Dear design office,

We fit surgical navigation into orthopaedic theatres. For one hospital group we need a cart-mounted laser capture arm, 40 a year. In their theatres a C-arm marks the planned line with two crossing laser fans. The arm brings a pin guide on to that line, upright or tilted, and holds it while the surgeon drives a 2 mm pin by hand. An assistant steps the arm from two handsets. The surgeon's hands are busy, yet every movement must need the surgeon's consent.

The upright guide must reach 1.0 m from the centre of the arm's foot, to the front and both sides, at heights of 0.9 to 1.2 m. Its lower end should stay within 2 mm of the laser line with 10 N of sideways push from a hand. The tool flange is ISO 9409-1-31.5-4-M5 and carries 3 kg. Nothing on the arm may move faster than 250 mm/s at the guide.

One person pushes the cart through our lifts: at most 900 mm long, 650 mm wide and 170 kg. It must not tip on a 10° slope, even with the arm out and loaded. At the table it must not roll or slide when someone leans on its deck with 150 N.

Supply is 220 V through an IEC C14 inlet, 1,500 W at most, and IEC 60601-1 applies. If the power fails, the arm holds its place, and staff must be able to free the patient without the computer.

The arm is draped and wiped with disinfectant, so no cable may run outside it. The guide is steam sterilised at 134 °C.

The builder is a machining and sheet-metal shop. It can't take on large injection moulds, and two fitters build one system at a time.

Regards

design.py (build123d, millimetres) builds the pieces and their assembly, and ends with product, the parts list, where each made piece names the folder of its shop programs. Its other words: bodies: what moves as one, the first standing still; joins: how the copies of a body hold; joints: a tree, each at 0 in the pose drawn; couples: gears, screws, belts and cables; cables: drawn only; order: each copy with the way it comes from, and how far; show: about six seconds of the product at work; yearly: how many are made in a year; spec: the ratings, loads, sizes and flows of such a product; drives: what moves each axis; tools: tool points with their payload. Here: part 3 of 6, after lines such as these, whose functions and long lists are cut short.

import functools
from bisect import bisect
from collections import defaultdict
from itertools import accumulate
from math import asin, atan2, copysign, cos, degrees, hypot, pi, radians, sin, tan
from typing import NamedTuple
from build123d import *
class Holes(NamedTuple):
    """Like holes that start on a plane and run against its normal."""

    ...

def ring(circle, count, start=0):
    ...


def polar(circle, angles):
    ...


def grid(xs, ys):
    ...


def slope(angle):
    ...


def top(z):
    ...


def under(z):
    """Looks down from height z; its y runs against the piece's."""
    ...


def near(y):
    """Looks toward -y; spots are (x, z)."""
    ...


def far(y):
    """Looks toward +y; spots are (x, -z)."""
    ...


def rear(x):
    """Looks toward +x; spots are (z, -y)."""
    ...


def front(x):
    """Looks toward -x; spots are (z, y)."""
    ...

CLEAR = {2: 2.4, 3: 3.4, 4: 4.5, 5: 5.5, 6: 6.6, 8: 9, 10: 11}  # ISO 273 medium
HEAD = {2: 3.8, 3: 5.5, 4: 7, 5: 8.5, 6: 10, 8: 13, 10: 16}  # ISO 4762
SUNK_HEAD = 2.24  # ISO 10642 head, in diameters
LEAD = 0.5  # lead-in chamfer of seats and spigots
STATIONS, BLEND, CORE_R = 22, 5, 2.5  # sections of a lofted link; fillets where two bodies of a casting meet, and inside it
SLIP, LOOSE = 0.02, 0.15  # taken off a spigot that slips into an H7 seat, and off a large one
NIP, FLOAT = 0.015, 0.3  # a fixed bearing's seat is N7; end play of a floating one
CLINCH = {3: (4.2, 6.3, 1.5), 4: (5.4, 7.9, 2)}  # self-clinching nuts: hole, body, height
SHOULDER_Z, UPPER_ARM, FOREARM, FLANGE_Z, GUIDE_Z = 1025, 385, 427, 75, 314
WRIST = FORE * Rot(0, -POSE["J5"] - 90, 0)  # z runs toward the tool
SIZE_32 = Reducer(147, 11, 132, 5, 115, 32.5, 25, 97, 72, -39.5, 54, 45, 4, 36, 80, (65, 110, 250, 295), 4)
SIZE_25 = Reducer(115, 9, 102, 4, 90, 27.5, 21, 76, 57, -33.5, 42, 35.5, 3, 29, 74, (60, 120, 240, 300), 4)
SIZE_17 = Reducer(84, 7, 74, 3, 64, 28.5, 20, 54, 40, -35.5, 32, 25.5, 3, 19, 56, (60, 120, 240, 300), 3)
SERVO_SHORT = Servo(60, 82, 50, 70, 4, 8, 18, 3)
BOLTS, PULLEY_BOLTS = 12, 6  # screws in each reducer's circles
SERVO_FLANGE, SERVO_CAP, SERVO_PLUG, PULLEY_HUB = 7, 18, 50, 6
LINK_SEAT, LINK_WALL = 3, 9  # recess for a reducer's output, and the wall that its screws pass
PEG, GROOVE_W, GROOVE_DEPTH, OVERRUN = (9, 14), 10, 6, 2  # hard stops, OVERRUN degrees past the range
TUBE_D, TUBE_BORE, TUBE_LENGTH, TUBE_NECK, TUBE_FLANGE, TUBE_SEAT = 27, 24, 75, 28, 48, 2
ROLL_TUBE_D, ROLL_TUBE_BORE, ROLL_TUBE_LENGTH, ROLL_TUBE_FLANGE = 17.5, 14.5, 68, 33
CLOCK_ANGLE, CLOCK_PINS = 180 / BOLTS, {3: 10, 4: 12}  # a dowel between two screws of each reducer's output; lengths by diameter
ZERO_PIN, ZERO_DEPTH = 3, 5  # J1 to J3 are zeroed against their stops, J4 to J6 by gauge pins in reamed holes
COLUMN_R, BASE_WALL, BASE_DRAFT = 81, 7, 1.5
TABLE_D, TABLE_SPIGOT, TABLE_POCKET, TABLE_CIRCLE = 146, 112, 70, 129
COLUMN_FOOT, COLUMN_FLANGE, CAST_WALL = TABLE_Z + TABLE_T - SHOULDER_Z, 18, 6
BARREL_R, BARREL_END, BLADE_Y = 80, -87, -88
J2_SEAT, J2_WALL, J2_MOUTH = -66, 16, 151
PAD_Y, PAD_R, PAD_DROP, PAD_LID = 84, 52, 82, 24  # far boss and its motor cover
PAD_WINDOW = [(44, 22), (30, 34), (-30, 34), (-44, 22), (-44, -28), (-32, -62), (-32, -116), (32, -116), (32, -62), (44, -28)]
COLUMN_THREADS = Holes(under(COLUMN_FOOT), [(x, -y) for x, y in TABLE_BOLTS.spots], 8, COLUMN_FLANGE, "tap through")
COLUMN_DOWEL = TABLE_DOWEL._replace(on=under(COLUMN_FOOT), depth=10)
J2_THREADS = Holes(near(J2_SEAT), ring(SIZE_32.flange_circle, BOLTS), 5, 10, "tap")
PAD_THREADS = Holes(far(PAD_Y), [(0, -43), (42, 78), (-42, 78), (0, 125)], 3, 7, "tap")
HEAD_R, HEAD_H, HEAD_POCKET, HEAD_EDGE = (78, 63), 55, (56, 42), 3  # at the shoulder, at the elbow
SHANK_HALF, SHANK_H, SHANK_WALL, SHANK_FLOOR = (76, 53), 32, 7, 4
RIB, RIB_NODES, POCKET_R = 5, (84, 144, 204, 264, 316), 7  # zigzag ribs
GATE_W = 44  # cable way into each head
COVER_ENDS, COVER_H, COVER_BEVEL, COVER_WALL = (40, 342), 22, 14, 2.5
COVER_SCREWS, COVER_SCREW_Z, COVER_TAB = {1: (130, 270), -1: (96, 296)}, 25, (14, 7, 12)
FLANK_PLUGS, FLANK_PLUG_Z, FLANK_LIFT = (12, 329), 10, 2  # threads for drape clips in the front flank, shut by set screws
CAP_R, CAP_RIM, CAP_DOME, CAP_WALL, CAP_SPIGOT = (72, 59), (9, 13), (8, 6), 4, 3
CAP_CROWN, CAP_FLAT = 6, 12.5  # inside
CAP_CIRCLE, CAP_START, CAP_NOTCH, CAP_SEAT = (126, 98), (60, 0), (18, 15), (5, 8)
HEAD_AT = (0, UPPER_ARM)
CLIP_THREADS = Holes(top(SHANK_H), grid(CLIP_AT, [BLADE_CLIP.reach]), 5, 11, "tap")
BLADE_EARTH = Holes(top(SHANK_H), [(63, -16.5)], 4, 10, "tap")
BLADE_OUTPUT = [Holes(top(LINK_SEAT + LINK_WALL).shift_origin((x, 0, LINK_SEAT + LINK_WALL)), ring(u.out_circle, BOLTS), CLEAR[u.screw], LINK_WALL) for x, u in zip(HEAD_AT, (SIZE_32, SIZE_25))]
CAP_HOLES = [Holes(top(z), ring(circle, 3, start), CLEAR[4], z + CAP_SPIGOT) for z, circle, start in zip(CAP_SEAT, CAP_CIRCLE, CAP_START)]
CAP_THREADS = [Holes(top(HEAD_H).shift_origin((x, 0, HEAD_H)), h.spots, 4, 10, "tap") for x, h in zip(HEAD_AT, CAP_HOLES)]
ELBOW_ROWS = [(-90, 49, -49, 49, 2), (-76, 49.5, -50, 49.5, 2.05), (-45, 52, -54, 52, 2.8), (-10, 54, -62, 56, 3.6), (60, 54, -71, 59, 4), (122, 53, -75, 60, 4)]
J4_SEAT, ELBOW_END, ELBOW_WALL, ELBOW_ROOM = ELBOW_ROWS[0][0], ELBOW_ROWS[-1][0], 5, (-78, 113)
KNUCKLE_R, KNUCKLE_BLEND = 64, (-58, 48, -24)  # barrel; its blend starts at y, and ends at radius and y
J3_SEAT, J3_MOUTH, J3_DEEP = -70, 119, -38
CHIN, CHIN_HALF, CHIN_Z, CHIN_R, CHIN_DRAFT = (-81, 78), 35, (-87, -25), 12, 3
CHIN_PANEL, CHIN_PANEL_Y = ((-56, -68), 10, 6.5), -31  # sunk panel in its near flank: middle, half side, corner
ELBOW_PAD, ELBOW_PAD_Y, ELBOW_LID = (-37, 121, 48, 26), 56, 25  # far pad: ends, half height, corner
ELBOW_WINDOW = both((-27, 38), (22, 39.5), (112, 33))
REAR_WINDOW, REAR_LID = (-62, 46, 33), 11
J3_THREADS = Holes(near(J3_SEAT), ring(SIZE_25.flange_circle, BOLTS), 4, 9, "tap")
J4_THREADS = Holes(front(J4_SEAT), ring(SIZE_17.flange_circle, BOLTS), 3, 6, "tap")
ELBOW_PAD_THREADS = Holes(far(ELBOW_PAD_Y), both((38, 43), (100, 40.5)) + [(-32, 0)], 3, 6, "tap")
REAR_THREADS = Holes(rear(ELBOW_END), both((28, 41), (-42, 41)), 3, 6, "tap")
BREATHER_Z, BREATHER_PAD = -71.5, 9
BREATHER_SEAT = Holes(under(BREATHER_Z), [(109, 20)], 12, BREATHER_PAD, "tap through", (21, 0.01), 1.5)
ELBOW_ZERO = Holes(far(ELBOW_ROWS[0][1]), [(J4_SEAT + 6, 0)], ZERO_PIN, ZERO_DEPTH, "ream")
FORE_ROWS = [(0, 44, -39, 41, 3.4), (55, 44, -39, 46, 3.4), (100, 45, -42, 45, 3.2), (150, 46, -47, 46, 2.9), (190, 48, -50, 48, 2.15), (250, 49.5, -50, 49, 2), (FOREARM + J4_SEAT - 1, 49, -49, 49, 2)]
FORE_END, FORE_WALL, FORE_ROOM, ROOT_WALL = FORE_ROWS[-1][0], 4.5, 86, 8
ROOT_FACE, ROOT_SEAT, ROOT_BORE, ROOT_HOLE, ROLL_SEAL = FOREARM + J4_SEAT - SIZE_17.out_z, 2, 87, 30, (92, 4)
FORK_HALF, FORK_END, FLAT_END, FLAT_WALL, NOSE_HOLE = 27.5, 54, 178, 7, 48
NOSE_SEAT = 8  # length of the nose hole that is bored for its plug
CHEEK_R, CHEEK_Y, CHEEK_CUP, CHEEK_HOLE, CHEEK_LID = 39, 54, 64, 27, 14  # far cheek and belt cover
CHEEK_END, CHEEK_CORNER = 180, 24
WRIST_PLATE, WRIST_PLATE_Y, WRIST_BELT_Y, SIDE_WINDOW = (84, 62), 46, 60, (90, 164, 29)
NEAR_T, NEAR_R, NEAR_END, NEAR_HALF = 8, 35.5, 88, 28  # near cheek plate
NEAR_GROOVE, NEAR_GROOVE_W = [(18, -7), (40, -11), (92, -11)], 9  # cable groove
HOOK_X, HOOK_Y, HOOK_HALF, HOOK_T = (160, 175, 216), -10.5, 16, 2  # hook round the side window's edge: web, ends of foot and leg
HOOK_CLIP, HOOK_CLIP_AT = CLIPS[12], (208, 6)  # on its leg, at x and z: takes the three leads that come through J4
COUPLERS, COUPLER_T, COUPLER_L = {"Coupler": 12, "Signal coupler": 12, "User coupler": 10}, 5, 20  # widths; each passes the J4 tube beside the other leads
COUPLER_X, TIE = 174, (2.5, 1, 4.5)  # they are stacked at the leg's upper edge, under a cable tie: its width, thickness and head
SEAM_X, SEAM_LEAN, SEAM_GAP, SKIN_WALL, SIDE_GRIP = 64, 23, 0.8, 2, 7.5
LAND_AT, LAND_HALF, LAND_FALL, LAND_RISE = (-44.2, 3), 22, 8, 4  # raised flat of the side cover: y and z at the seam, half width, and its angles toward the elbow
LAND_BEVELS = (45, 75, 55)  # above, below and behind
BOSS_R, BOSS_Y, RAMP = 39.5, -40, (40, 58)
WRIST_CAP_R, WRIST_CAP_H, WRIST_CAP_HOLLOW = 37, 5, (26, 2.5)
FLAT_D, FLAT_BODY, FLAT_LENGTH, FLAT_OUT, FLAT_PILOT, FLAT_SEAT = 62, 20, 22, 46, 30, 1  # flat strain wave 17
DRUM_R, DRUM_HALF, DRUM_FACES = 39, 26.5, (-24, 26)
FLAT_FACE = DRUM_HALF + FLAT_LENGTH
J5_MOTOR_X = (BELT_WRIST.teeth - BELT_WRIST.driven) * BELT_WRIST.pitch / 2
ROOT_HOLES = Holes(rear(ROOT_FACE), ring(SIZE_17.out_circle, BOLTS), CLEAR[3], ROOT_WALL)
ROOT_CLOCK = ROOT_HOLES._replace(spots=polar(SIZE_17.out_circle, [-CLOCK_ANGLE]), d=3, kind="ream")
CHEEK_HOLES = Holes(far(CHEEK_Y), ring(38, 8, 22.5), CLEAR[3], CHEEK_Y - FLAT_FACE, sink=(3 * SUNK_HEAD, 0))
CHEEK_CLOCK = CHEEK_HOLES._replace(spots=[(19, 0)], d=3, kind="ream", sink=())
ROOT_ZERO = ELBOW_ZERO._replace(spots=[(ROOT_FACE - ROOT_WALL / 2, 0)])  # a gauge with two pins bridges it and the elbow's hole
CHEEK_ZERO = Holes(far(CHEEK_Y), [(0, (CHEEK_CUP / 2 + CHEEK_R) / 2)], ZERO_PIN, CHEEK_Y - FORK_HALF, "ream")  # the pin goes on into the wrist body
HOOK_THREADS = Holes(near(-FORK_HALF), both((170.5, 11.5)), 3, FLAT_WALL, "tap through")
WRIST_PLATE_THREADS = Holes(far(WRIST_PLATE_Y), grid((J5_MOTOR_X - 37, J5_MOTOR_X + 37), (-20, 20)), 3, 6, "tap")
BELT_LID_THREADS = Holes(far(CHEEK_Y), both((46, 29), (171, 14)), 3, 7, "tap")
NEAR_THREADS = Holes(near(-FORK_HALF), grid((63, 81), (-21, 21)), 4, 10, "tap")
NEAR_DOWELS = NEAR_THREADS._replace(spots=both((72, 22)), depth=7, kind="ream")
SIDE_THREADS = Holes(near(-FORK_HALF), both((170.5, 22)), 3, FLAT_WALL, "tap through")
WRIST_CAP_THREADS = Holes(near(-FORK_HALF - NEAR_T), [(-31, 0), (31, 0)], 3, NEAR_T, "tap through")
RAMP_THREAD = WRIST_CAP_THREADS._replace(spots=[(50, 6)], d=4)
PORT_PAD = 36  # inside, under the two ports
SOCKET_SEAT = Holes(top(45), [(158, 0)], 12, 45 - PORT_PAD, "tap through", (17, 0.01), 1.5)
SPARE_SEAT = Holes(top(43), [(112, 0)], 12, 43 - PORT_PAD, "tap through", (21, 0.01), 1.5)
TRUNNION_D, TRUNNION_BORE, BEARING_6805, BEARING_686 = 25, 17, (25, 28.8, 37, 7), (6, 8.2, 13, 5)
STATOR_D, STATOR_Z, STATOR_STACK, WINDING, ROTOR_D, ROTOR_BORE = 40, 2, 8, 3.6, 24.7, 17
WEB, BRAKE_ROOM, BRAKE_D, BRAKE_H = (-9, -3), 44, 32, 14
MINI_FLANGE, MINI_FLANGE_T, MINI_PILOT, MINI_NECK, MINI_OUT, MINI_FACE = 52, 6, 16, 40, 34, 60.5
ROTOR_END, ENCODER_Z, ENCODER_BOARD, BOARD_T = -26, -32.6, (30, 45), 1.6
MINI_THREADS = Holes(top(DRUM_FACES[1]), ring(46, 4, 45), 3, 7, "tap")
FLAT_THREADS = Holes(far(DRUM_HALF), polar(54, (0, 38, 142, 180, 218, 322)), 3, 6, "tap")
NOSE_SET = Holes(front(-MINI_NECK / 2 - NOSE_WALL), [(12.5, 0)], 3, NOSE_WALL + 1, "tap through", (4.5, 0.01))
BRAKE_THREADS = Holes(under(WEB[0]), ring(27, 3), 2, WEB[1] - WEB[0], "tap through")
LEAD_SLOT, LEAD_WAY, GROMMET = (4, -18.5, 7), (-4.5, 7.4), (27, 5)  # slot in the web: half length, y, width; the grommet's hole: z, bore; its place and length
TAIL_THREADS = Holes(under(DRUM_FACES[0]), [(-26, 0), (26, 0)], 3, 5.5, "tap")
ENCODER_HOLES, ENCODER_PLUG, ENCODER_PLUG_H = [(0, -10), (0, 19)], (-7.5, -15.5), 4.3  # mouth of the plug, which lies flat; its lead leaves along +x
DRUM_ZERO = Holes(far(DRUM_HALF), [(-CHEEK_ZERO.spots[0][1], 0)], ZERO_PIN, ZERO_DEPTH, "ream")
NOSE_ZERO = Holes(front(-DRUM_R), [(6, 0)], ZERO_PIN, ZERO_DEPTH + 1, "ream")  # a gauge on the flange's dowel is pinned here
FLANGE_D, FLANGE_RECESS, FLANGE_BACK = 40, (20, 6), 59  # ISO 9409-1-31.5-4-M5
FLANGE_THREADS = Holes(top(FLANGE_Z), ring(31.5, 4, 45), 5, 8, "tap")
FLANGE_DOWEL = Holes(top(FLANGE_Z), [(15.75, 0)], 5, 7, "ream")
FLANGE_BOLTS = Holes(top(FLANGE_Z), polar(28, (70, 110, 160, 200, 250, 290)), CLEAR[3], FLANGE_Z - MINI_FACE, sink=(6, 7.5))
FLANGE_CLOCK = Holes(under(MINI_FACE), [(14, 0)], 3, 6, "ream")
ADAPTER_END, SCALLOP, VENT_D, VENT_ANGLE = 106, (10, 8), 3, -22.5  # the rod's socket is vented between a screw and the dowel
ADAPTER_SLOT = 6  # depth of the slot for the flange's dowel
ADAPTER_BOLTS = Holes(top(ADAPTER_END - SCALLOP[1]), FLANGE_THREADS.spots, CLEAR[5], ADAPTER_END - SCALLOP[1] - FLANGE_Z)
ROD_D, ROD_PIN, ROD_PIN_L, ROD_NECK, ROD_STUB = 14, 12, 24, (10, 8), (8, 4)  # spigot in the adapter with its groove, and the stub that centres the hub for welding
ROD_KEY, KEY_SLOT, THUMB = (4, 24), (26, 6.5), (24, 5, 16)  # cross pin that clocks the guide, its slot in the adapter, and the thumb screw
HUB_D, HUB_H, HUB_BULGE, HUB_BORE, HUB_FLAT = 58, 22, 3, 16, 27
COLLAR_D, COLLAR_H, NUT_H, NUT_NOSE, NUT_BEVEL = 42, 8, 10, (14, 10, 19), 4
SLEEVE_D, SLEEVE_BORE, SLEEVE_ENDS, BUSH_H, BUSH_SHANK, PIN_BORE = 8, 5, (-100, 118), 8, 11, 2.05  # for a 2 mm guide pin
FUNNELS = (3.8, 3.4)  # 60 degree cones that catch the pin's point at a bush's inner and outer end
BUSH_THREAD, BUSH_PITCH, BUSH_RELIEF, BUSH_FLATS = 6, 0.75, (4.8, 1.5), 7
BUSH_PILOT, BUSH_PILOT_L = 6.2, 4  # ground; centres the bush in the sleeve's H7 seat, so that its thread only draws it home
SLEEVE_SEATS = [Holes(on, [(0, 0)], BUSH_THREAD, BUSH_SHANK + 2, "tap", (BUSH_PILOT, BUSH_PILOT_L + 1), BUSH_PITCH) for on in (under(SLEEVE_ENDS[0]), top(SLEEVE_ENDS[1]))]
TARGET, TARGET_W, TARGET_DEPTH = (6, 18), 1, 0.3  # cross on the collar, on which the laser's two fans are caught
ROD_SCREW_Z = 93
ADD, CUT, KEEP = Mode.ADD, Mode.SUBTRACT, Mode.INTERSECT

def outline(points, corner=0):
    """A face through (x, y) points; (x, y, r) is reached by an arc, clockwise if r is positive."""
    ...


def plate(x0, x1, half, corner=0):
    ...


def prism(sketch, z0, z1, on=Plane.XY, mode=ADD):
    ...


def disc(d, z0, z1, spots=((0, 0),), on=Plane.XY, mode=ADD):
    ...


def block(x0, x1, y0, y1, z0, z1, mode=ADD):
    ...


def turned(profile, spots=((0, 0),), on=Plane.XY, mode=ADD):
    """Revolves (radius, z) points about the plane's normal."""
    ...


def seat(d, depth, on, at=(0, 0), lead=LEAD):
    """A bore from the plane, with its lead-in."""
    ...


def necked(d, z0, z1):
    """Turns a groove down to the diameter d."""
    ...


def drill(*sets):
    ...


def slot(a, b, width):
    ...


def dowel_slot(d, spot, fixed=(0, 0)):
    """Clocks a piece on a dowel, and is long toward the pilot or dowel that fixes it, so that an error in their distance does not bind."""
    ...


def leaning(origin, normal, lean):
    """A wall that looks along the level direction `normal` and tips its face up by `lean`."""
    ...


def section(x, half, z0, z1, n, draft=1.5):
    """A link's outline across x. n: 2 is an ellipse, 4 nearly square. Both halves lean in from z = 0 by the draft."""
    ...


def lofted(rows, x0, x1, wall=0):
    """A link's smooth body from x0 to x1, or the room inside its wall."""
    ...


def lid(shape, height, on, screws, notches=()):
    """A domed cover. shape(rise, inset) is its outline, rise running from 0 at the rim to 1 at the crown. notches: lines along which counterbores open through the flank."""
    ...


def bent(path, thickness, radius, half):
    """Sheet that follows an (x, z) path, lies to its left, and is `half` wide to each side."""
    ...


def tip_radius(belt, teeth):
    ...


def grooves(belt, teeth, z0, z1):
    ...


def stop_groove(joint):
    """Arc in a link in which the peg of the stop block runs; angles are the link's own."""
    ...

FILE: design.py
def pad_outline(inset=0):
    """The shoulder's far boss, on a plane that looks toward +y."""
    return slot((0, 0), (0, PAD_DROP), 2 * (PAD_R - inset))


def column(inset, foot):
    r = COLUMN_R - inset
    turned([(0, foot), (r, foot), (r, 0), (0, r, -r)])


@functools.cache
def shoulder_body(foot=COLUMN_FOOT, barrel=BARREL_END, pad=PAD_Y):
    with BuildPart() as part:
        column(0, foot)
        disc(2 * BARREL_R, 0, -barrel, on=near(0))
        fillet(part.edges(Select.NEW), BLEND)
        prism(pad_outline(), 0, pad, far(0))
        fillet(part.edges(Select.NEW), BLEND / 2)
    return part.part


def pad_window(stock=0):
    return offset(outline([(x, -z) for x, z in PAD_WINDOW], 6), -stock, mode=Mode.PRIVATE)


@functools.cache
def shoulder_room(stock=0):
    """stock: left round the motor's window, which is milled."""
    wall = J2_SEAT + J2_WALL
    with BuildPart() as part:
        column(CAST_WALL, COLUMN_FOOT + COLUMN_FLANGE)
        fillet(part.edges().sort_by(Axis.Z)[0], CORE_R)
        disc(2 * (BARREL_R - CAST_WALL), 0, -wall, on=near(0))
        disc(2 * (BARREL_R - 1), -wall, 2 * BARREL_R, on=near(0), mode=CUT)  # leaves the reducer's seat
        prism(pad_window(stock), 0, PAD_Y + 25, far(0))
    return part.part


def make_shoulder():
    with BuildPart() as part:
        add(shoulder_body())
        add(shoulder_room(), mode=CUT)
        seat(TABLE_SPIGOT, COLUMN_FLANGE + 1, under(COLUMN_FOOT))
        seat(J2_MOUTH, J2_SEAT - BARREL_END, near(BARREL_END))
        seat(SIZE_32.body, J2_WALL + 1, near(J2_SEAT))
        drill(COLUMN_THREADS, COLUMN_DOWEL, J2_THREADS, PAD_THREADS)
    return part.part


def make_shoulder_cover():
    with BuildPart() as part:
        add(lid(lambda rise, inset: pad_outline(0.5 + 10 * rise + inset), PAD_LID, Plane.XY, PAD_THREADS))
    return part.part


# ---- Upper arm

def shank_half(x):
    return SHANK_HALF[0] + (SHANK_HALF[1] - SHANK_HALF[0]) * x / UPPER_ARM


def shank(x0, x1, inset=0):
    return outline([(x0, inset - shank_half(x0)), (x1, inset - shank_half(x1)), (x1, shank_half(x1) - inset), (x0, shank_half(x0) - inset)])


def blade_outline():
    with BuildSketch() as sketch:
        add(shank(*HEAD_AT))
        for x, r in zip(HEAD_AT, HEAD_R):
            with Locations((x, 0)):
                Circle(r)
        fillet([v for v in sketch.vertices() if 0 < v.X < UPPER_ARM and abs(v.Y) > 1], 30)
    return sketch.sketch


def blade_pockets():
    """Triangles between zigzag ribs, which make the open blade stiff in twist."""
    nodes = [(x, (-1) ** k * (shank_half(x) - SHANK_WALL)) for k, x in enumerate(RIB_NODES)]
    with BuildSketch() as field:
        add(shank(*HEAD_AT, SHANK_WALL))
        for x, r in zip(HEAD_AT, HEAD_R):
            with Locations((x, 0)):
                Circle(r + 2, mode=CUT)
        for a, b in zip(nodes, nodes[1:]):
            add(slot(a, b, RIB), mode=CUT)
    return [offset(offset(face, -POCKET_R, mode=Mode.PRIVATE), POCKET_R, mode=Mode.PRIVATE).faces() for face in field.sketch.faces() if face.area > 900]


def cover_screw_holes(side):
    wall = Plane((0, side * SHANK_HALF[0], 0), (UPPER_ARM, side * (SHANK_HALF[1] - SHANK_HALF[0]), 0), (SHANK_HALF[0] - SHANK_HALF[1], side * UPPER_ARM, 0))
    return Holes(wall, [(x, -side * COVER_SCREW_Z) for x in COVER_SCREWS[side]], 3.2, SHANK_WALL + 0.5, sink=(6, 2.6))


def flank_threads():
    return Holes(cover_screw_holes(1).on.offset(FLANK_LIFT), grid(FLANK_PLUGS, [-FLANK_PLUG_Z]), 5, FLANK_LIFT + 11, "tap")


def blade_slots():
    """For the dowels in the two reducers' outputs."""
    return [Pos(x, 0) * dowel_slot(pin.d, *pin.spots) for x, pin in zip(HEAD_AT, map(output_clock, (SIZE_32, SIZE_25)))]


def make_upper_arm():
    pockets = [face for faces in blade_pockets() for face in faces]
    with BuildPart() as part:
        prism(blade_outline(), 0, SHANK_H)
        for x, r, pocket, unit, way in zip(HEAD_AT, HEAD_R, HEAD_POCKET, (SIZE_32, SIZE_25), (1, -1)):
            turned([(0, SHANK_H), (r, SHANK_H), (r, HEAD_H - HEAD_EDGE), (r - HEAD_EDGE, HEAD_H), (0, HEAD_H)], [(x, 0)])
            seat(2 * pocket, HEAD_H - LINK_SEAT - LINK_WALL, top(HEAD_H), (x, 0))
            prism(plate(*sorted((x, x + way * (r + 5))), GATE_W / 2), SHANK_H, HEAD_H, mode=CUT)
            seat(unit.out_d, LINK_SEAT, under(0), (x, 0))
            disc(TUBE_FLANGE, 0, LINK_SEAT + TUBE_SEAT, [(x, 0)], mode=CUT)
            seat(TUBE_NECK, LINK_WALL, under(LINK_SEAT + TUBE_SEAT), (x, 0))
        for x, joint in zip(HEAD_AT, ("J2", "J3")):
            prism(Pos(x, 0) * stop_groove(joint), 0, GROOVE_DEPTH, mode=CUT)
        for pocket in pockets:
            prism(pocket, SHANK_FLOOR, SHANK_H, mode=CUT)
        for clock in blade_slots():
            prism(clock, LINK_SEAT, LINK_SEAT + LINK_WALL, mode=CUT)
        drill(*BLADE_OUTPUT, *CAP_THREADS, CLIP_THREADS, BLADE_EARTH, cover_screw_holes(1), cover_screw_holes(-1), flank_threads())
    return part.part

def make_blade_cover():
    """Long bevelled cover between the two heads, with four tabs that hang into the arm's pockets."""
    def bevelled(inset):
        ends = []
        for x in (COVER_ENDS[0] - inset, COVER_ENDS[1] + inset):
            foot, crown, high = shank_half(x) - 1.2 * inset, shank_half(x) - COVER_BEVEL - 0.6 * inset, SHANK_H + COVER_H - inset
            ends.append(Plane.YZ.offset(x) * outline([(-foot, SHANK_H), (foot, SHANK_H), (crown, high), (-crown, high)], [0, 0, 8 - inset, 8 - inset]))
        return Solid.make_loft([end.face().outer_wire() for end in ends], ruled=True)

    def tabs(z0, z1, outside, mode):
        for side in (1, -1):
            holes = cover_screw_holes(side)
            for x, _ in holes.spots:
                prism(Pos(x, -side * (z0 + z1) / 2) * plate(-width / 2, width / 2, (z1 - z0) / 2), -SHANK_WALL - depth, outside, holes.on, mode)

    width, depth, drop = COVER_TAB
    with BuildPart() as room:
        add(bevelled(COVER_WALL))
        tabs(SHANK_H - 1, SHANK_H + COVER_H, 0, CUT)
    with BuildPart() as part:
        add(bevelled(0))
        add(room.part, mode=CUT)
        tabs(SHANK_H - drop, SHANK_H, -SHANK_WALL - 0.05, ADD)
        for holes in map(cover_screw_holes, (1, -1)):
            drill(holes._replace(on=holes.on.offset(-SHANK_WALL), d=2.3, depth=depth + 1, sink=()))
        for x, r, pocket in zip(HEAD_AT, HEAD_R, HEAD_POCKET):  # a tongue runs under each cap and roofs the cable way
            disc(2 * r + 1, 0, SHANK_H + COVER_H - COVER_WALL, [(x, 0)], mode=CUT)
            prism(Pos(x, 0) * (Face(Wire.make_circle(r + 0.5)) - plate(-2 * r, 2 * r, GATE_W / 2 - 0.3)), 0, HEAD_H, mode=CUT)
            disc(2 * pocket + 4, 0, HEAD_H, [(x, 0)], mode=CUT)
    return part.part


def cap_profile(k):
    """Domed cap of the shoulder (0) or the elbow (1)."""
    r, rim, dome, spigot = CAP_R[k], CAP_RIM[k], CAP_DOME[k], HEAD_POCKET[k] - 0.1
    ceiling = rim + dome - CAP_CROWN
    return [(0, ceiling), (CAP_FLAT, ceiling), (spigot - CAP_WALL, ceiling - dome), (spigot - CAP_WALL, -CAP_SPIGOT), (spigot - LEAD, -CAP_SPIGOT), (spigot, LEAD - CAP_SPIGOT), (spigot, 0), (r, 0), (r, rim - 3),
            (r - 3, rim, -3.6), (0, rim + dome, -((r - 3) ** 2 + dome**2) / (2 * dome))]


def cap_notches(k):
    return [slot((x, y), (2 * x, 2 * y), CAP_NOTCH[k]) for x, y in CAP_HOLES[k].spots]


def cap(k):
    with BuildPart() as part:
        turned(cap_profile(k))
        for notch in cap_notches(k):
            prism(notch, CAP_SEAT[k], 30, mode=CUT)
        drill(CAP_HOLES[k])
    return part.part


def make_shoulder_cap():
    return cap(0)


def make_elbow_cap():
    return cap(1)


# ---- Elbow

def chin(inset):
    """Bulge under the elbow round the J4 motor."""
    low, high = CHIN_Z
    with BuildPart() as part:
        with BuildSketch(top(high)):
            add(plate(CHIN[0] + inset, CHIN[1] - inset, CHIN_HALF - inset, CHIN_R - inset))
        extrude(amount=low + inset - high, taper=CHIN_DRAFT)
        fillet(part.edges().group_by(Axis.Z)[0], 8 - inset)
    return part.part


def elbow_pad(inset=0, front_inset=0):
    x0, x1, half, corner = ELBOW_PAD
    return outline([(x0 + inset + front_inset, inset - half), (x1 - inset - 3, inset - half), (x1 - inset, 0), (x1 - inset - 3, half - inset), (x0 + inset + front_inset, half - inset), (x0 + inset + front_inset - 2, 0)],
                   [corner - inset, 14 - inset / 2, 0, 14 - inset / 2, corner - inset, 0])


@functools.cache
def elbow_body(stock=0):
    start, end_r, end = KNUCKLE_BLEND
    with BuildPart() as part:
        add(lofted(ELBOW_ROWS, J4_SEAT - stock, ELBOW_END + stock))
        add(chin(0))
        fillet(part.edges(Select.NEW), BLEND)
        sweep_r = ((end - start) ** 2 + (KNUCKLE_R - end_r) ** 2) / (2 * (KNUCKLE_R - end_r))
        turned([(0, -end), (end_r, -end), (KNUCKLE_R, -start, -sweep_r), (KNUCKLE_R, stock - BARREL_END), (0, stock - BARREL_END)], on=near(0))
        prism(elbow_pad(), 20, ELBOW_PAD_Y + stock, far(0))
    return part.part


def elbow_window(stock=0):
    return offset(outline(ELBOW_WINDOW[::2] + ELBOW_WINDOW[:0:-2], [6, 0, 5, 5, 0, 6]), -stock, mode=Mode.PRIVATE)


def chin_panel():
    at, half, corner = CHIN_PANEL
    return Pos(*at) * plate(-half, half, half, corner)


@functools.cache
def elbow_room(stock=0):
    """stock: left round the J3 motor's window, which is milled."""
    low, high, half = REAR_WINDOW
    with BuildPart() as part:
        add(lofted(ELBOW_ROWS, *ELBOW_ROOM, ELBOW_WALL))
        add(chin(ELBOW_WALL))
        disc(22, -BREATHER_PAD, BREATHER_PAD, BREATHER_SEAT.spots, BREATHER_SEAT.on, CUT)
        prism(elbow_window(stock), 25, ELBOW_PAD_Y + 25, far(0))
        prism(plate(low, high, half, 8), 100, ELBOW_END + 25, rear(0))
    return part.part


def make_elbow_housing():
    with BuildPart() as part:
        add(elbow_body())
        add(elbow_room(), mode=CUT)
        seat(J3_MOUTH, J3_SEAT - BARREL_END, near(BARREL_END))
        seat(SIZE_25.body, J3_DEEP - J3_SEAT, near(J3_SEAT))
        seat(SIZE_17.body, SIZE_17.depth + 1, front(J4_SEAT))
        prism(chin_panel(), 0, ELBOW_WALL, near(CHIN_PANEL_Y), CUT)
        disc(ZERO_PIN, 0, 2, ELBOW_ZERO.spots, ELBOW_ZERO.on, CUT)
        drill(J3_THREADS, J4_THREADS, ELBOW_PAD_THREADS, REAR_THREADS, BREATHER_SEAT, ELBOW_ZERO)
    return part.part


def make_elbow_side_cover():
    notches = [((x, y), (x, 2 * y) if y else (2 * x, y)) for x, y in ELBOW_PAD_THREADS.spots]  # each to the nearest edge
    with BuildPart() as part:
        add(lid(lambda rise, inset: elbow_pad(0.5 + 8 * rise + inset, 30 * rise), ELBOW_LID, Plane.XY, ELBOW_PAD_THREADS, notches))
    return part.part


def make_elbow_rear_cover():
    _, half, z0, z1, n = ELBOW_ROWS[-1]
    shape = lambda rise, inset: rear(0).location.inverse() * Face(section(0, half - (edge := 9 * rise + inset), z0 + edge, z1 - edge, n))
    with BuildPart() as part:
        add(lid(shape, REAR_LID, Plane.XY, REAR_THREADS))
    return part.part


# ---- Forearm

def cheek_outline(inset=0):
    r, end = CHEEK_R - inset, CHEEK_END - inset
    return outline([(0, -r, -r), (end - 2, -r), (end, 0), (end - 2, r), (0, r), (-r, 0, -r)], [0, CHEEK_CORNER - inset, 0, CHEEK_CORNER - inset, 0, 0])


@functools.cache
def fore_skin(wall=0, stock=0):
    return lofted(FORE_ROWS, 0, FORE_END + stock, wall)


@functools.cache
def fore_body(stock=0):
    """The forearm before its fork and near flat are cut."""
    with BuildPart() as part:
        add(fore_skin(0, stock))
        prism(cheek_outline(), FORK_HALF - 8, CHEEK_Y + stock, far(0))
    return part.part


def motor_window(stock=0):
    half = SERVO_SHORT.square / 2 + 1 - stock
    return plate(J5_MOTOR_X - half - 1, J5_MOTOR_X + half + 1, half, 5)


@functools.cache
def fore_room(stock=0):
    """stock: left round the J5 motor's window and in the plug's seat, which are milled."""
    x0, x1, half = SIDE_WINDOW
    with BuildPart() as part:
        add(lofted(FORE_ROWS, FORE_ROOM, ROOT_FACE - ROOT_WALL, FORE_WALL))
        block(0, FLAT_END + FLAT_WALL, -60, FLAT_WALL - FORK_HALF, -60, 60, CUT)
        block(0, CHEEK_END - 6, WRIST_PLATE_Y - FLAT_WALL, 60, -60, 60, CUT)
        prism(plate(x0 - 1, x1, half + 2, 4), 0, FORK_HALF + 25, near(0))
        prism(motor_window(stock), -1, CHEEK_Y + 25, far(0))
        disc(NOSE_HOLE - 2 * stock, FORK_END - 20, FORK_END + NOSE_SEAT, on=rear(0))
        disc(NOSE_HOLE, FORK_END + NOSE_SEAT, FLAT_END + 2 * FLAT_WALL, on=rear(0))
        block(SPARE_SEAT.spots[0][0] - 12, SOCKET_SEAT.spots[0][0] + 12, -12, 12, PORT_PAD, 60, CUT)
    return part.part


def plate_pocket():
    return plate(J5_MOTOR_X - WRIST_PLATE[0] / 2 - 3, J5_MOTOR_X + WRIST_PLATE[0] / 2 + 3, WRIST_PLATE[1] / 2 + 2, 5.5)


def root_slot():
    return dowel_slot(ROOT_CLOCK.d, *ROOT_CLOCK.spots)


def make_forearm():
    with BuildPart() as part:
        add(fore_body())
        block(-60, FLAT_END, -60, -FORK_HALF, -60, 60, CUT)
        block(-60, FORK_END, -60, FORK_HALF, -60, 60, CUT)
        add(fore_room(), mode=CUT)
        seat(NOSE_HOLE, NOSE_SEAT, front(FORK_END))
        seat(ROLL_SEAL[0], ROLL_SEAL[1] + 1, rear(FORE_END))
        disc(ROOT_BORE, ROOT_FACE + ROOT_SEAT, FORE_END, on=rear(0), mode=CUT)
        seat(SIZE_17.out_d, ROOT_SEAT, rear(ROOT_FACE + ROOT_SEAT))
        disc(ROLL_TUBE_FLANGE, ROOT_FACE - TUBE_SEAT, FORE_END, on=rear(0), mode=CUT)
        seat(ROOT_HOLE, ROOT_WALL, rear(ROOT_FACE - TUBE_SEAT))
        seat(CHEEK_CUP, FLAT_FACE - FLAT_SEAT - FORK_HALF, near(FORK_HALF))
        disc(FLAT_OUT, FORK_HALF, FLAT_FACE, on=far(0), mode=CUT)
        disc(CHEEK_HOLE, FORK_HALF, CHEEK_Y, on=far(0), mode=CUT)
        prism(plate_pocket(), WRIST_PLATE_Y, CHEEK_Y, far(0), CUT)
        disc(ZERO_PIN, 0, 2, ROOT_ZERO.spots, ROOT_ZERO.on, CUT)
        prism(root_slot(), -ROOT_WALL, 0, ROOT_CLOCK.on, CUT)
        drill(ROOT_HOLES, ROOT_ZERO, CHEEK_HOLES, CHEEK_CLOCK, CHEEK_ZERO, WRIST_PLATE_THREADS, BELT_LID_THREADS, NEAR_THREADS, NEAR_DOWELS, SIDE_THREADS, HOOK_THREADS, SOCKET_SEAT, SPARE_SEAT)
    return part.part


HOOK_SCREW = (HOOK_CLIP_AT[0], HOOK_CLIP.reach - HOOK_CLIP_AT[1])
STACK_HALF = max(COUPLERS.values()) / 2
STACK = far(HOOK_Y).location * Pos(COUPLER_X, STACK_HALF - HOOK_HALF)


def make_harness_hook():
    """Is screwed to the near flat and reaches into the forearm, where its clip takes J4's twist off the plugs."""
    (web, foot, end), outside, edge = HOOK_X, -FORK_HALF - HOOK_T, STACK_HALF + HOOK_T / 2
    with BuildPart() as strip:
        bent([(end, HOOK_Y), (web, HOOK_Y), (web, outside), (foot, outside)], HOOK_T, HOOK_T, HOOK_HALF)
    with BuildPart() as part:
        add(strip.part, rotation=(-90, 0, 0))
        disc(CLEAR[3], 0, HOOK_T, HOOK_THREADS.spots, HOOK_THREADS.on, CUT)
        disc(CLINCH[HOOK_CLIP.screw][0], -HOOK_T, 0, [HOOK_SCREW], far(HOOK_Y), CUT)
        prism(slot((-TIE[0], edge), (TIE[0], edge), HOOK_T), -HOOK_T, 0, Plane(STACK), CUT)  # for the cable tie
    return part.part


def make_belt_cover():
    with BuildPart() as part:
        add(lid(lambda rise, inset: cheek_outline(0.5 + 7 * rise + inset), CHEEK_LID, Plane.XY, BELT_LID_THREADS))
    return part.part


NEAR_BOLTS = Holes(top(NEAR_T), NEAR_THREADS.spots, CLEAR[4], NEAR_T, sink=(8, 4.5))
NEAR_HOLES = [NEAR_BOLTS, NEAR_DOWELS._replace(on=top(NEAR_T), spots=NEAR_DOWELS.spots[:1], depth=NEAR_T), *(h._replace(on=top(NEAR_T)) for h in (WRIST_CAP_THREADS, RAMP_THREAD))]


def near_outline():
    x = -((NEAR_R**2 - NEAR_HALF**2) ** 0.5)
    return outline([(x, -NEAR_HALF, -NEAR_R), (NEAR_END, -NEAR_HALF), (NEAR_END, NEAR_HALF), (x, NEAR_HALF)], [0, 5, 5, 0])


def near_grooves():
    return [slot(a, b, NEAR_GROOVE_W) for a, b in zip(NEAR_GROOVE, NEAR_GROOVE[1:])]


def near_slot():
    return dowel_slot(NEAR_DOWELS.d, *NEAR_DOWELS.spots[::-1])


def make_wrist_cheek():
    """Near cheek of the fork, in which the support bearing floats; z = 0 lies on the forearm."""
    with BuildPart() as part:
        prism(near_outline(), 0, NEAR_T)
        seat(BEARING_6805[2], BEARING_6805[3] + FLOAT, under(0))
        disc(BEARING_6805[2] - 4, 0, NEAR_T, mode=CUT)
        for groove in near_grooves():
            prism(groove, NEAR_T - 5, NEAR_T, mode=CUT)
        prism(near_slot(), 0, NEAR_T, mode=CUT)
        drill(*NEAR_HOLES)
    return part.part


SEAM = leaning((SEAM_X, 0, 0), (1, 0, 0), -SEAM_LEAN)


def wrist_skin(inset):
    """Near side of the fork: the forearm's skin, a round boss, and a ramp between the boss's face and the skin."""
    face, r, edge = BOSS_Y + inset, BOSS_R - inset, 2.5 - inset / 2
    with BuildPart() as part:
        add(fore_skin(inset))
        turned([(0, 20), (r, 20), (r, -face - edge), (r - edge, -face), (0, -face)], on=near(0))
        prism(outline([(-60, face), (RAMP[0], face), (RAMP[1] + 18, face - 9), (RAMP[1] + 18, -70), (-60, -70)]), -60, 60, mode=CUT)
    return part.part


def make_wrist_cover():
    land = -FORK_HALF - NEAR_T
    with BuildPart() as room:
        add(wrist_skin(SKIN_WALL))
        for holes in (WRIST_CAP_THREADS, RAMP_THREAD):
            disc(2 * holes.d + 2.5, -land, 60, holes.spots, near(0), CUT)
    with BuildPart() as part:
        add(wrist_skin(0))
        add(room.part, mode=CUT)
        split(bisect_by=near(-FORK_HALF - 0.2))
        split(bisect_by=SEAM.offset(-SEAM_GAP / 2), keep=Keep.BOTTOM)
        prism(offset(near_outline(), 0.4, mode=Mode.PRIVATE), 0, -land, near(0), CUT)
        disc(2 * WRIST_CAP_HOLLOW[0], 0, 60, on=near(0), mode=CUT)
        drill(Holes(near(BOSS_Y), WRIST_CAP_THREADS.spots, CLEAR[3], 6), Holes(near(land - 3), RAMP_THREAD.spots, CLEAR[4], 4))
        disc(8.4, 3 - land, 60, RAMP_THREAD.spots, near(0), CUT)
    return part.part


def side_land(inset):
    """The side cover's raised flat with its bevels."""
    crown, (upper, lower, end) = Pos(SEAM_X, *LAND_AT) * Rot(0, LAND_FALL, -LAND_RISE), LAND_BEVELS
    bevels = [crown * Pos(0, 0, LAND_HALF) * Rot(-upper, 0, 0), crown * Pos(0, 0, -LAND_HALF) * Rot(lower, 0, 0), Pos(FLAT_END, LAND_AT[0]) * Rot(0, 0, end)]
    with BuildPart() as part:
        block(RAMP[0], FLAT_END, -60, 1 - FORK_HALF, -60, 60)
        for face in (crown, *bevels):
            split(bisect_by=Plane(face * near(0).location).offset(-inset), keep=Keep.BOTTOM)
    return part.part


def make_forearm_cover():
    with BuildPart() as room:
        add(fore_skin(SKIN_WALL))
        add(side_land(SKIN_WALL))
        block(FLAT_END - SKIN_WALL - 0.5, FORE_END + 1, -60, 60, -60, 60, CUT)
        disc(11, 0, 60, SIDE_THREADS.spots, near(0), CUT)
    with BuildPart() as part:
        add(fore_skin())
        add(side_land(0))
        split(bisect_by=near(-FORK_HALF))
        split(bisect_by=SEAM.offset(SEAM_GAP / 2))
        split(bisect_by=rear(FLAT_END - 0.5), keep=Keep.BOTTOM)
        add(room.part, mode=CUT)
        prism(offset(near_outline(), 0.4, mode=Mode.PRIVATE), 0, FORK_HALF + NEAR_T + 0.3, near(0), CUT)
        drill(Holes(near(-FORK_HALF - SIDE_GRIP), SIDE_THREADS.spots, CLEAR[3], SIDE_GRIP))
        disc(6.5, FORK_HALF + SIDE_GRIP, 60, SIDE_THREADS.spots, near(0), CUT)
    return part.part


WRIST_CAP = [(0, WRIST_CAP_HOLLOW[1]), (WRIST_CAP_HOLLOW[0], WRIST_CAP_HOLLOW[1]), (WRIST_CAP_HOLLOW[0], 0), (WRIST_CAP_R, 0), (WRIST_CAP_R, WRIST_CAP_H - 2), (WRIST_CAP_R - 2, WRIST_CAP_H, -2), (0, WRIST_CAP_H)]
WRIST_CAP_HOLES = Holes(top(WRIST_CAP_H), WRIST_CAP_THREADS.spots, CLEAR[3], WRIST_CAP_H, sink=(3 * SUNK_HEAD, 0))


def make_wrist_cap():
    with BuildPart() as part:
        turned(WRIST_CAP)
        drill(WRIST_CAP_HOLES)
    return part.part


# ---- Wrist body and J6

def drum_outline():
    """Seen along J5; its y is the wrist's z."""
    (z0, x0), (z1, x1) = [(z, (DRUM_R**2 - z**2) ** 0.5) for z in DRUM_FACES]
    return outline([(-x0, z0, -DRUM_R), (x0, z0), (x1, z1, -DRUM_R), (-x1, z1)])


TRUNNION = [(0, DRUM_HALF), (TRUNNION_D / 2 + 1.5, DRUM_HALF), (TRUNNION_D / 2 + 1.5, FORK_HALF), (TRUNNION_D / 2, FORK_HALF), (TRUNNION_D / 2, FORK_HALF + BEARING_6805[3] - LEAD), (TRUNNION_D / 2 - LEAD, FORK_HALF + BEARING_6805[3]), (0, FORK_HALF + BEARING_6805[3])]
ROTOR_SEAT = WEB[1] - BEARING_686[3]


def lead_slot():
    """Lets the brake's and the encoder's leads, with their plug, through the web."""
    half, y, width = LEAD_SLOT
    return slot((-half, y), (half, y), width)


def make_wrist_body():
    back, face = DRUM_FACES
    with BuildPart() as part:
        prism(drum_outline(), -DRUM_HALF, DRUM_HALF, near(0))
        turned(TRUNNION, on=near(0))
        seat(STATOR_D, face - STATOR_Z, top(face))
        disc(STATOR_D - 2, WEB[1], face, mode=CUT)
        seat(BEARING_686[2] - NIP, BEARING_686[3], top(WEB[1]), lead=0.3)
        disc(BEARING_686[2] - 3, back, face, mode=CUT)
        seat(BRAKE_ROOM, WEB[0] - back, under(back))
        disc(TRUNNION_BORE, 14, 40, on=near(0), mode=CUT)
        seat(FLAT_PILOT, 2, far(DRUM_HALF))
        prism(lead_slot(), back, WEB[1], mode=CUT)
        drill(MINI_THREADS, FLAT_THREADS, BRAKE_THREADS, TAIL_THREADS, DRUM_ZERO, NOSE_ZERO)
    return part.part


STUB_D, STUB_END = 6, 7  # the J6 reducer's input
ROTOR_SHAFT = [(0, ROTOR_END), (2.7, ROTOR_END), (3, ROTOR_END + 0.3), (3, WEB[1]), (4, WEB[1]), (4, 0), (ROTOR_BORE / 2 + 1, 0), (ROTOR_BORE / 2 + 1, STATOR_Z - 1), (ROTOR_BORE / 2 - SLIP, STATOR_Z - 1),
               (ROTOR_BORE / 2 - SLIP, MINI_PILOT - 0.8), (ROTOR_BORE / 2 - 0.3, MINI_PILOT - 0.5), (STUB_D / 2, MINI_PILOT - 0.5), (STUB_D / 2, STUB_END - 1), (0, STUB_END - 1)]
ROTOR_SET = Holes(rear(ROTOR_BORE / 2), [(MINI_PILOT - 3.4, 0)], 3, ROTOR_BORE / 2 - STUB_D / 2 + 1, "tap through")
BRAKE_FLAT = 2.5


def make_rotor_shaft():
    with BuildPart() as part:
        turned(ROTOR_SHAFT)
        block(BRAKE_FLAT, 4, -4, 4, ROTOR_END, WEB[0] - 1, CUT)  # drives the brake's disc
        drill(ROTOR_SET)
    return part.part


NOSE = [(MINI_FLANGE / 2 + 0.1, 5.5), (DRUM_HALF + 0.6, 5.5), (DRUM_HALF + 0.6, 9.5), (MINI_NECK / 2 + 1.2, 17, -16), (MINI_NECK / 2 + SLIP, 17), (MINI_NECK / 2 + SLIP, 9.4), (MINI_NECK / 2 + 0.4, 9), (MINI_FLANGE / 2 + 0.1, 9)]


def make_nose_ring():
    with BuildPart() as part:
        turned(NOSE)
        drill(NOSE_SET)
    return part.part


def make_tail_cover():
    """Completes the drum behind the brake and carries the encoder board."""
    back = DRUM_FACES[0]
    with BuildPart() as room:
        disc(2 * (DRUM_R - 2), 2 - DRUM_HALF, DRUM_HALF - 2, on=near(0))
        disc(9, -DRUM_R, 0, TAIL_THREADS.spots, mode=CUT)
        disc(5, -DRUM_R, ENCODER_Z, ENCODER_HOLES, mode=CUT)
    with BuildPart() as part:
        disc(2 * DRUM_R, -DRUM_HALF, DRUM_HALF, on=near(0))
        add(room.part, mode=CUT)
        split(bisect_by=top(back), keep=Keep.BOTTOM)
        drill(Holes(under(back - 2), TAIL_THREADS.spots, CLEAR[3], 3), Holes(top(ENCODER_Z), ENCODER_HOLES, 1.7, 5.2))
        disc(6.2, -DRUM_R, back - 2, TAIL_THREADS.spots, mode=CUT)
    return part.part


def make_encoder_board():
    with BuildPart() as part:
        prism(plate(-ENCODER_BOARD[0] / 2, ENCODER_BOARD[0] / 2, ENCODER_BOARD[1] / 2), 0, BOARD_T)
        disc(2.4, 0, BOARD_T, ENCODER_HOLES, mode=CUT)
    return part.part


# ---- Tool

FLANGE = [(0, MINI_FACE), (MINI_OUT / 2, MINI_FACE), (MINI_OUT / 2, FLANGE_BACK + 0.3), (MINI_OUT / 2 + 0.3, FLANGE_BACK), (FLANGE_D / 2, FLANGE_BACK), (FLANGE_D / 2, FLANGE_Z - LEAD), (FLANGE_D / 2 - LEAD, FLANGE_Z),
          (FLANGE_RECESS[0] / 2 + 0.3, FLANGE_Z), (FLANGE_RECESS[0] / 2, FLANGE_Z - 0.3), (FLANGE_RECESS[0] / 2, FLANGE_Z - FLANGE_RECESS[1]), (0, FLANGE_Z - FLANGE_RECESS[1])]
ROD_START, ROD_END = ADAPTER_END - ROD_PIN_L, GUIDE_Z - HUB_FLAT
PILOT_R, PILOT_END = (FLANGE_RECESS[0] - SLIP) / 2, FLANGE_Z - FLANGE_RECESS[1] + 1
ADAPTER = [(0, PILOT_END), (PILOT_R - LEAD, PILOT_END), (PILOT_R, PILOT_END + LEAD), (PILOT_R, FLANGE_Z), (FLANGE_D / 2, FLANGE_Z), (FLANGE_D / 2, ADAPTER_END - 1), (FLANGE_D / 2 - 1, ADAPTER_END),
           (ROD_PIN / 2 + 0.3, ADAPTER_END), (ROD_PIN / 2, ADAPTER_END - 0.3), (ROD_PIN / 2, ROD_START - 1), (0, ROD_START - 1)]
ADAPTER_SET = Holes(far(FLANGE_D / 2), [(0, -ROD_SCREW_Z)], 6, FLANGE_D / 2 - ROD_PIN / 2 + 1, "tap through")
ADAPTER_VENT = Holes(Plane(Rot(0, 0, VENT_ANGLE) * rear(FLANGE_D / 2).location), [(ROD_START, 0)], VENT_D, ADAPTER_SET.depth)
PIN_R, ROD_STUB_R, ROD_TIP = (ROD_PIN - SLIP) / 2, (ROD_STUB[0] - SLIP) / 2, ROD_END + ROD_STUB[1]
ROD = [(0, ROD_START), (PIN_R - LEAD, ROD_START), (PIN_R, ROD_START + LEAD), (PIN_R, ADAPTER_END), (ROD_D / 2, ADAPTER_END), (ROD_D / 2, ROD_END), (ROD_STUB_R, ROD_END),
       (ROD_STUB_R, ROD_TIP - LEAD), (ROD_STUB_R - LEAD, ROD_TIP), (0, ROD_TIP)]
ROD_NECK_ENDS = (ROD_SCREW_Z - ROD_NECK[1] / 2, ROD_SCREW_Z + ROD_NECK[1] / 2)
ROD_KEY_HOLE = Holes(far(PIN_R), [(0, ROD_KEY[0] - ADAPTER_END)], ROD_KEY[0], ROD_PIN, "ream")
GUIDE = WRIST * Pos(0, 0, GUIDE_Z) * Rot(0, 90, 0)  # z up along the sleeve, x back along the rod
HUB = [(HUB_BORE / 2, -HUB_H / 2), (HUB_D / 2 - HUB_BULGE, -HUB_H / 2), (HUB_D / 2 - HUB_BULGE, HUB_H / 2, -(HUB_H**2 / 4 + HUB_BULGE**2) / (2 * HUB_BULGE)), (HUB_BORE / 2 + LEAD, HUB_H / 2), (HUB_BORE / 2, HUB_H / 2 - LEAD)]
HUB_SOCKET = Holes(rear(HUB_FLAT), [(0, 0)], ROD_STUB[0], ROD_STUB[1] + LEAD, "ream")
COLLAR_TOP, NUT_FOOT, SHANK_R = HUB_H / 2 + COLLAR_H, -HUB_H / 2 - NUT_H, HUB_BORE / 2 - SLIP
COLLAR_THREAD, COLLAR_PITCH = 14, 1
COLLAR = [(SLEEVE_D / 2 + SLIP, NUT_FOOT + 3), (COLLAR_THREAD / 2 - 0.7, NUT_FOOT + 3), (COLLAR_THREAD / 2, NUT_FOOT + 3.7), (COLLAR_THREAD / 2, -HUB_H / 2 + 4), (SHANK_R, -HUB_H / 2 + 4.5), (SHANK_R, HUB_H / 2), (COLLAR_D / 2, HUB_H / 2),
          (COLLAR_D / 2, COLLAR_TOP - 2), (COLLAR_D / 2 - 2, COLLAR_TOP), (SLEEVE_D / 2 + SLIP, COLLAR_TOP)]
NUT = [(SLEEVE_D / 2 + 0.1, NUT_FOOT - NUT_NOSE[2]), (NUT_NOSE[1] / 2 + 0.2, NUT_FOOT - NUT_NOSE[2]), (NUT_NOSE[0] / 2 + 2, NUT_FOOT), (COLLAR_D / 2 - NUT_BEVEL, NUT_FOOT), (COLLAR_D / 2, NUT_FOOT + NUT_BEVEL), (COLLAR_D / 2, -HUB_H / 2),
       (COLLAR_THREAD / 2, -HUB_H / 2), (COLLAR_THREAD / 2, NUT_FOOT + 1), (COLLAR_THREAD / 2 - 0.5, NUT_FOOT + 1), (COLLAR_THREAD / 2 - 0.5, NUT_FOOT - 1), (SLEEVE_D / 2 + 0.1, NUT_FOOT - 1)]
BUSH_R, BUSH_PILOT_R, BUSH_THREAD_Z = BUSH_THREAD / 2, (BUSH_PILOT - SLIP) / 2, -BUSH_PILOT_L - BUSH_RELIEF[1]
FUNNEL_DEPTHS = [(d - PIN_BORE) / 2 / slope(30) for d in FUNNELS]
BUSH = [(FUNNELS[0] / 2, -BUSH_SHANK), (BUSH_R - LEAD, -BUSH_SHANK), (BUSH_R, LEAD - BUSH_SHANK), (BUSH_R, -BUSH_PILOT_L), (BUSH_PILOT_R, LEAD - BUSH_PILOT_L), (BUSH_PILOT_R, 0),
        (SLEEVE_D / 2, 0), (SLEEVE_D / 2, 3), (2.2, BUSH_H), (FUNNELS[1] / 2, BUSH_H), (PIN_BORE / 2, BUSH_H - FUNNEL_DEPTHS[1]), (PIN_BORE / 2, FUNNEL_DEPTHS[0] - BUSH_SHANK)]


def make_tool_flange():
    with BuildPart() as part:
        turned(FLANGE)
        drill(FLANGE_THREADS, FLANGE_DOWEL, FLANGE_BOLTS, FLANGE_CLOCK)
    return part.part


def scallops():
    return [slot((x, y), (2 * x, 2 * y), SCALLOP[0]) for x, y in ADAPTER_BOLTS.spots]


def key_slot():
    width, reach = ROD_KEY[0] + SLIP, KEY_SLOT[0] / 2
    return slot((0, -reach), (0, reach), width)


def adapter_slot():
    return dowel_slot(FLANGE_DOWEL.d, *FLANGE_DOWEL.spots)

def make_tool_adapter():
    with BuildPart() as part:
        turned(ADAPTER)
        for scallop in scallops():
            prism(scallop, ADAPTER_END - SCALLOP[1], ADAPTER_END, mode=CUT)
        prism(key_slot(), ADAPTER_END - KEY_SLOT[1], ADAPTER_END, mode=CUT)
        prism(adapter_slot(), FLANGE_Z, FLANGE_Z + ADAPTER_SLOT, mode=CUT)
        drill(ADAPTER_BOLTS, ADAPTER_SET, ADAPTER_VENT)
    return part.part


def make_tool_rod():
    """Comes off with the guide for sterilising: its shoulder and cross pin put it back in the same place."""
    with BuildPart() as part:
        turned(ROD)
        necked(ROD_NECK[0], *ROD_NECK_ENDS)  # the thumb screw bears here, clear of the lands that fit
        drill(ROD_KEY_HOLE)
    return part.part


def make_guide_hub():
    """Is laser welded to the rod all round and in to its stub, so that no crevice is open to blood or steam."""
    with BuildPart() as part:
        turned(HUB)
        split(bisect_by=rear(HUB_FLAT), keep=Keep.BOTTOM)
        drill(HUB_SOCKET)
    return part.part


def target_lines():
    return list(zip(ring(2 * TARGET[0], 4), ring(2 * TARGET[1], 4)))


def make_guide_collar():
    """Is laser welded round the sleeve at both ends, and lifts out of the hub with it."""
    with BuildPart() as part:
        turned(COLLAR)
        for line in target_lines():
            prism(slot(*line, TARGET_W), COLLAR_TOP - TARGET_DEPTH, COLLAR_TOP, mode=CUT)
    return part.part


def make_guide_nut():
    """Its rim is knurled: undone by hand, it lets the sleeve be drawn off a pin while the arm stands still."""
    with BuildPart() as part:
        turned(NUT)
    return part.part


def make_guide_sleeve():
    with BuildPart() as part:
        disc(SLEEVE_D, *SLEEVE_ENDS)
        disc(SLEEVE_BORE, *SLEEVE_ENDS, mode=CUT)
        drill(*SLEEVE_SEATS)
    return part.part


def make_guide_bush():
    """Is hardened, and screws out so that the sleeve can be brushed through; its pilot and shoulder put it back on the same line."""
    with BuildPart() as part:
        turned(BUSH)
        necked(BUSH_RELIEF[0], BUSH_THREAD_Z, -BUSH_PILOT_L)
        for side in (-1, 1):  # spanner flats
            block(*sorted((side * BUSH_FLATS / 2, side * SLEEVE_D)), -SLEEVE_D, SLEEVE_D, 0, BUSH_H, CUT)
    return part.part


# ---- Bought drive units

def hexagon(flats):
    return outline(ring(flats / cos(radians(30)), 6))


def rod(d, z0, z1, edge=LEAD):
    turned([(0, z0), (d / 2 - edge, z0), (d / 2, z0 + edge), (d / 2, z1 - edge), (d / 2 - edge, z1), (0, z1)])


@functools.cache
def make_ring(bore, outside, width):
    with BuildPart() as part:
        disc(outside, 0, width)
        disc(bore, 0, width, mode=CUT)
    return part.part


def flange_holes(unit):
    return Holes(top(unit.flange_t), ring(unit.flange_circle, BOLTS), CLEAR[unit.screw], unit.flange_t)


def post_threads(unit):
    return Holes(under(-unit.depth), polar(unit.post_circle, unit.post_angles), unit.post_screw, 2 * unit.post_screw + 1)


def output_threads(unit):
    return Holes(top(unit.out_z), ring(unit.out_circle, BOLTS), unit.screw, 2 * unit.screw)


def clock_hole(face, spots, d):
    """Takes half of the dowel that clocks a link on a reducer's output."""
    return Holes(top(face), spots, d, CLOCK_PINS[d] / 2 + 0.5, "ream")


def output_clock(unit):
    return clock_hole(unit.out_z, polar(unit.out_circle, [CLOCK_ANGLE]), min(unit.screw, 4))


def input_threads(unit):
    return Holes(under(unit.in_z), ring(unit.in_circle, PULLEY_BOLTS), unit.in_screw, 5.5)


@functools.cache
def make_reducer_housing(unit):
    with BuildPart() as part:
        rod(unit.body, -unit.depth, unit.out_z - LINK_SEAT - 1, 0.8)
        disc(unit.flange, 0, unit.flange_t)
        disc(unit.out_d + 0.9, 2, unit.out_z, mode=CUT)
        disc(unit.bore + 6.9, -unit.depth, unit.out_z, mode=CUT)
        drill(flange_holes(unit), post_threads(unit))
    return part.part


@functools.cache
def make_reducer_output(unit):
    with BuildPart() as part:
        rod(unit.out_d, 2.3, unit.out_z)
        disc(unit.bore + 6.9, 0, unit.out_z, mode=CUT)
        drill(output_threads(unit), output_clock(unit))
    return part.part


@functools.cache
def make_reducer_input(unit):
    with BuildPart() as part:
        disc(unit.bore + 6, unit.in_z, unit.out_z - 2)
        rod(unit.in_d, unit.in_z, -unit.depth - 0.2, 0.3)
        disc(unit.bore, unit.in_z, unit.out_z, mode=CUT)
        drill(input_threads(unit))
    return part.part


def servo_holes(servo):
    return Holes(under(-SERVO_FLANGE), ring(servo.circle, 4, 45), CLEAR[servo.screw], SERVO_FLANGE)


@functools.cache
def make_servo_case(servo):
    half, side = servo.square / 2, front(-servo.square / 2)
    with BuildPart() as part:
        prism(plate(-half, half, half, 3), SERVO_CAP - servo.length, 0)
        rod(0.75 * servo.square, -servo.length, -SERVO_CAP, 2)  # encoder
        disc(servo.pilot, 0, 2.5)
        for x, y in servo_holes(servo).spots:
            prism(slot((x, y), (2 * x, 2 * y), HEAD[servo.screw] + 1.5), -servo.length, -SERVO_FLANGE, mode=CUT)
        drill(servo_holes(servo), Holes(side, [(-SERVO_PLUG, 0)], 17, 8))
        disc(13, -8, 0, [(-SERVO_PLUG, 0)], side)  # keyed plug
        disc(servo.shaft + 0.2, -20.1, 3, mode=CUT)
    return part.part


@functools.cache
def make_servo_shaft(servo):
    with BuildPart() as part:
        rod(servo.shaft, -20, servo.shaft_length)
        block(0, servo.shaft / 2 + 0.4 * servo.key, -servo.key / 2, servo.key / 2, 5, servo.shaft_length - 1)  # key, DIN 6885
    return part.part


def motor_pulley_sizes(belt):
    """Half the width over the flanges, hub diameter, and its set screw."""
    half, hub, screw = belt.width / 2 + 1.5, {5: 24, 3: 17}[belt.pitch], {5: 4, 3: 3}[belt.pitch]
    return half, hub, Holes(far(hub / 2), [(0, -half - PULLEY_HUB / 2)], screw, hub / 4 + 1)


@functools.cache
def make_motor_pulley(belt, servo, flanges=(-1, 1)):
    """The middle of its teeth is at z = 0, and its hub looks up."""
    (half, hub, screw), r = motor_pulley_sizes(belt), tip_radius(belt, belt.driving)
    with BuildPart() as part:
        disc(2 * r, -half, half)
        grooves(belt, belt.driving, -half, half)
        for side in flanges:
            disc(round(2 * r + 4.5), side * (half - 1), side * half)
        disc(hub, half, half + PULLEY_HUB)
        disc(servo.shaft, -half, half + PULLEY_HUB, mode=CUT)
        block(0, servo.shaft / 2 + 0.45 * servo.key, -servo.key / 2, servo.key / 2, -half, half + PULLEY_HUB, CUT)
        drill(screw)
    return part.part


FLAT_HOLES = Holes(top(FLAT_BODY), FLAT_THREADS.spots, CLEAR[3], FLAT_BODY, sink=(6, 5))
FLAT_OUTPUT = Holes(top(FLAT_LENGTH), CHEEK_HOLES.spots, 3, 6)
FLAT_CLOCK = clock_hole(FLAT_LENGTH, CHEEK_CLOCK.spots, CHEEK_CLOCK.d)


def make_flat_housing():
    """J5 reducer; z = 0 lies on the wrist body."""
    with BuildPart() as part:
        rod(FLAT_D, 0, FLAT_BODY)
        rod(FLAT_PILOT, -1.8, 2)
        disc(FLAT_OUT + 0.8, 10, FLAT_BODY, mode=CUT)
        disc(SERVO_SHORT.shaft + 0.2, 2, FLAT_BODY, mode=CUT)
        drill(FLAT_HOLES)
    return part.part


def make_flat_output():
    with BuildPart() as part:
        rod(FLAT_OUT, 10.3, FLAT_LENGTH, 0.3)
        disc(SERVO_SHORT.shaft + 0.2, 0, FLAT_LENGTH, mode=CUT)
        drill(FLAT_OUTPUT, FLAT_CLOCK)
    return part.part


def make_flat_input():
    end, key = WRIST_PLATE_Y + SERVO_SHORT.shaft_length - DRUM_HALF, SERVO_SHORT.key
    with BuildPart() as part:
        rod(SERVO_SHORT.shaft, 2.1, end)
        block(0, SERVO_SHORT.shaft / 2 + 0.4 * key, -key / 2, key / 2, FLAT_LENGTH + 2, end - 1)
    return part.part


MINI_HOLES = Holes(top(DRUM_FACES[1] + MINI_FLANGE_T), MINI_THREADS.spots, CLEAR[3], MINI_FLANGE_T)
MINI_OUTPUT = Holes(top(MINI_FACE), FLANGE_BOLTS.spots, 3, 6)
MINI_CLOCK = clock_hole(MINI_FACE, FLANGE_CLOCK.spots, FLANGE_CLOCK.d)


def make_mini_housing():
    """J6 reducer, on the wrist's z."""
    with BuildPart() as part:
        rod(MINI_NECK, MINI_PILOT, FLANGE_BACK - 0.5)
        disc(MINI_FLANGE, DRUM_FACES[1], DRUM_FACES[1] + MINI_FLANGE_T)
        disc(MINI_OUT + 0.6, MINI_FACE - 16, MINI_FACE, mode=CUT)
        disc(STUB_D + 0.2, 0, MINI_FACE, mode=CUT)
        drill(MINI_HOLES)
    return part.part


def make_mini_output():
    with BuildPart() as part:
        rod(MINI_OUT, MINI_FACE - 15.8, MINI_FACE, 0.3)
        drill(MINI_OUTPUT, MINI_CLOCK)
    return part.part
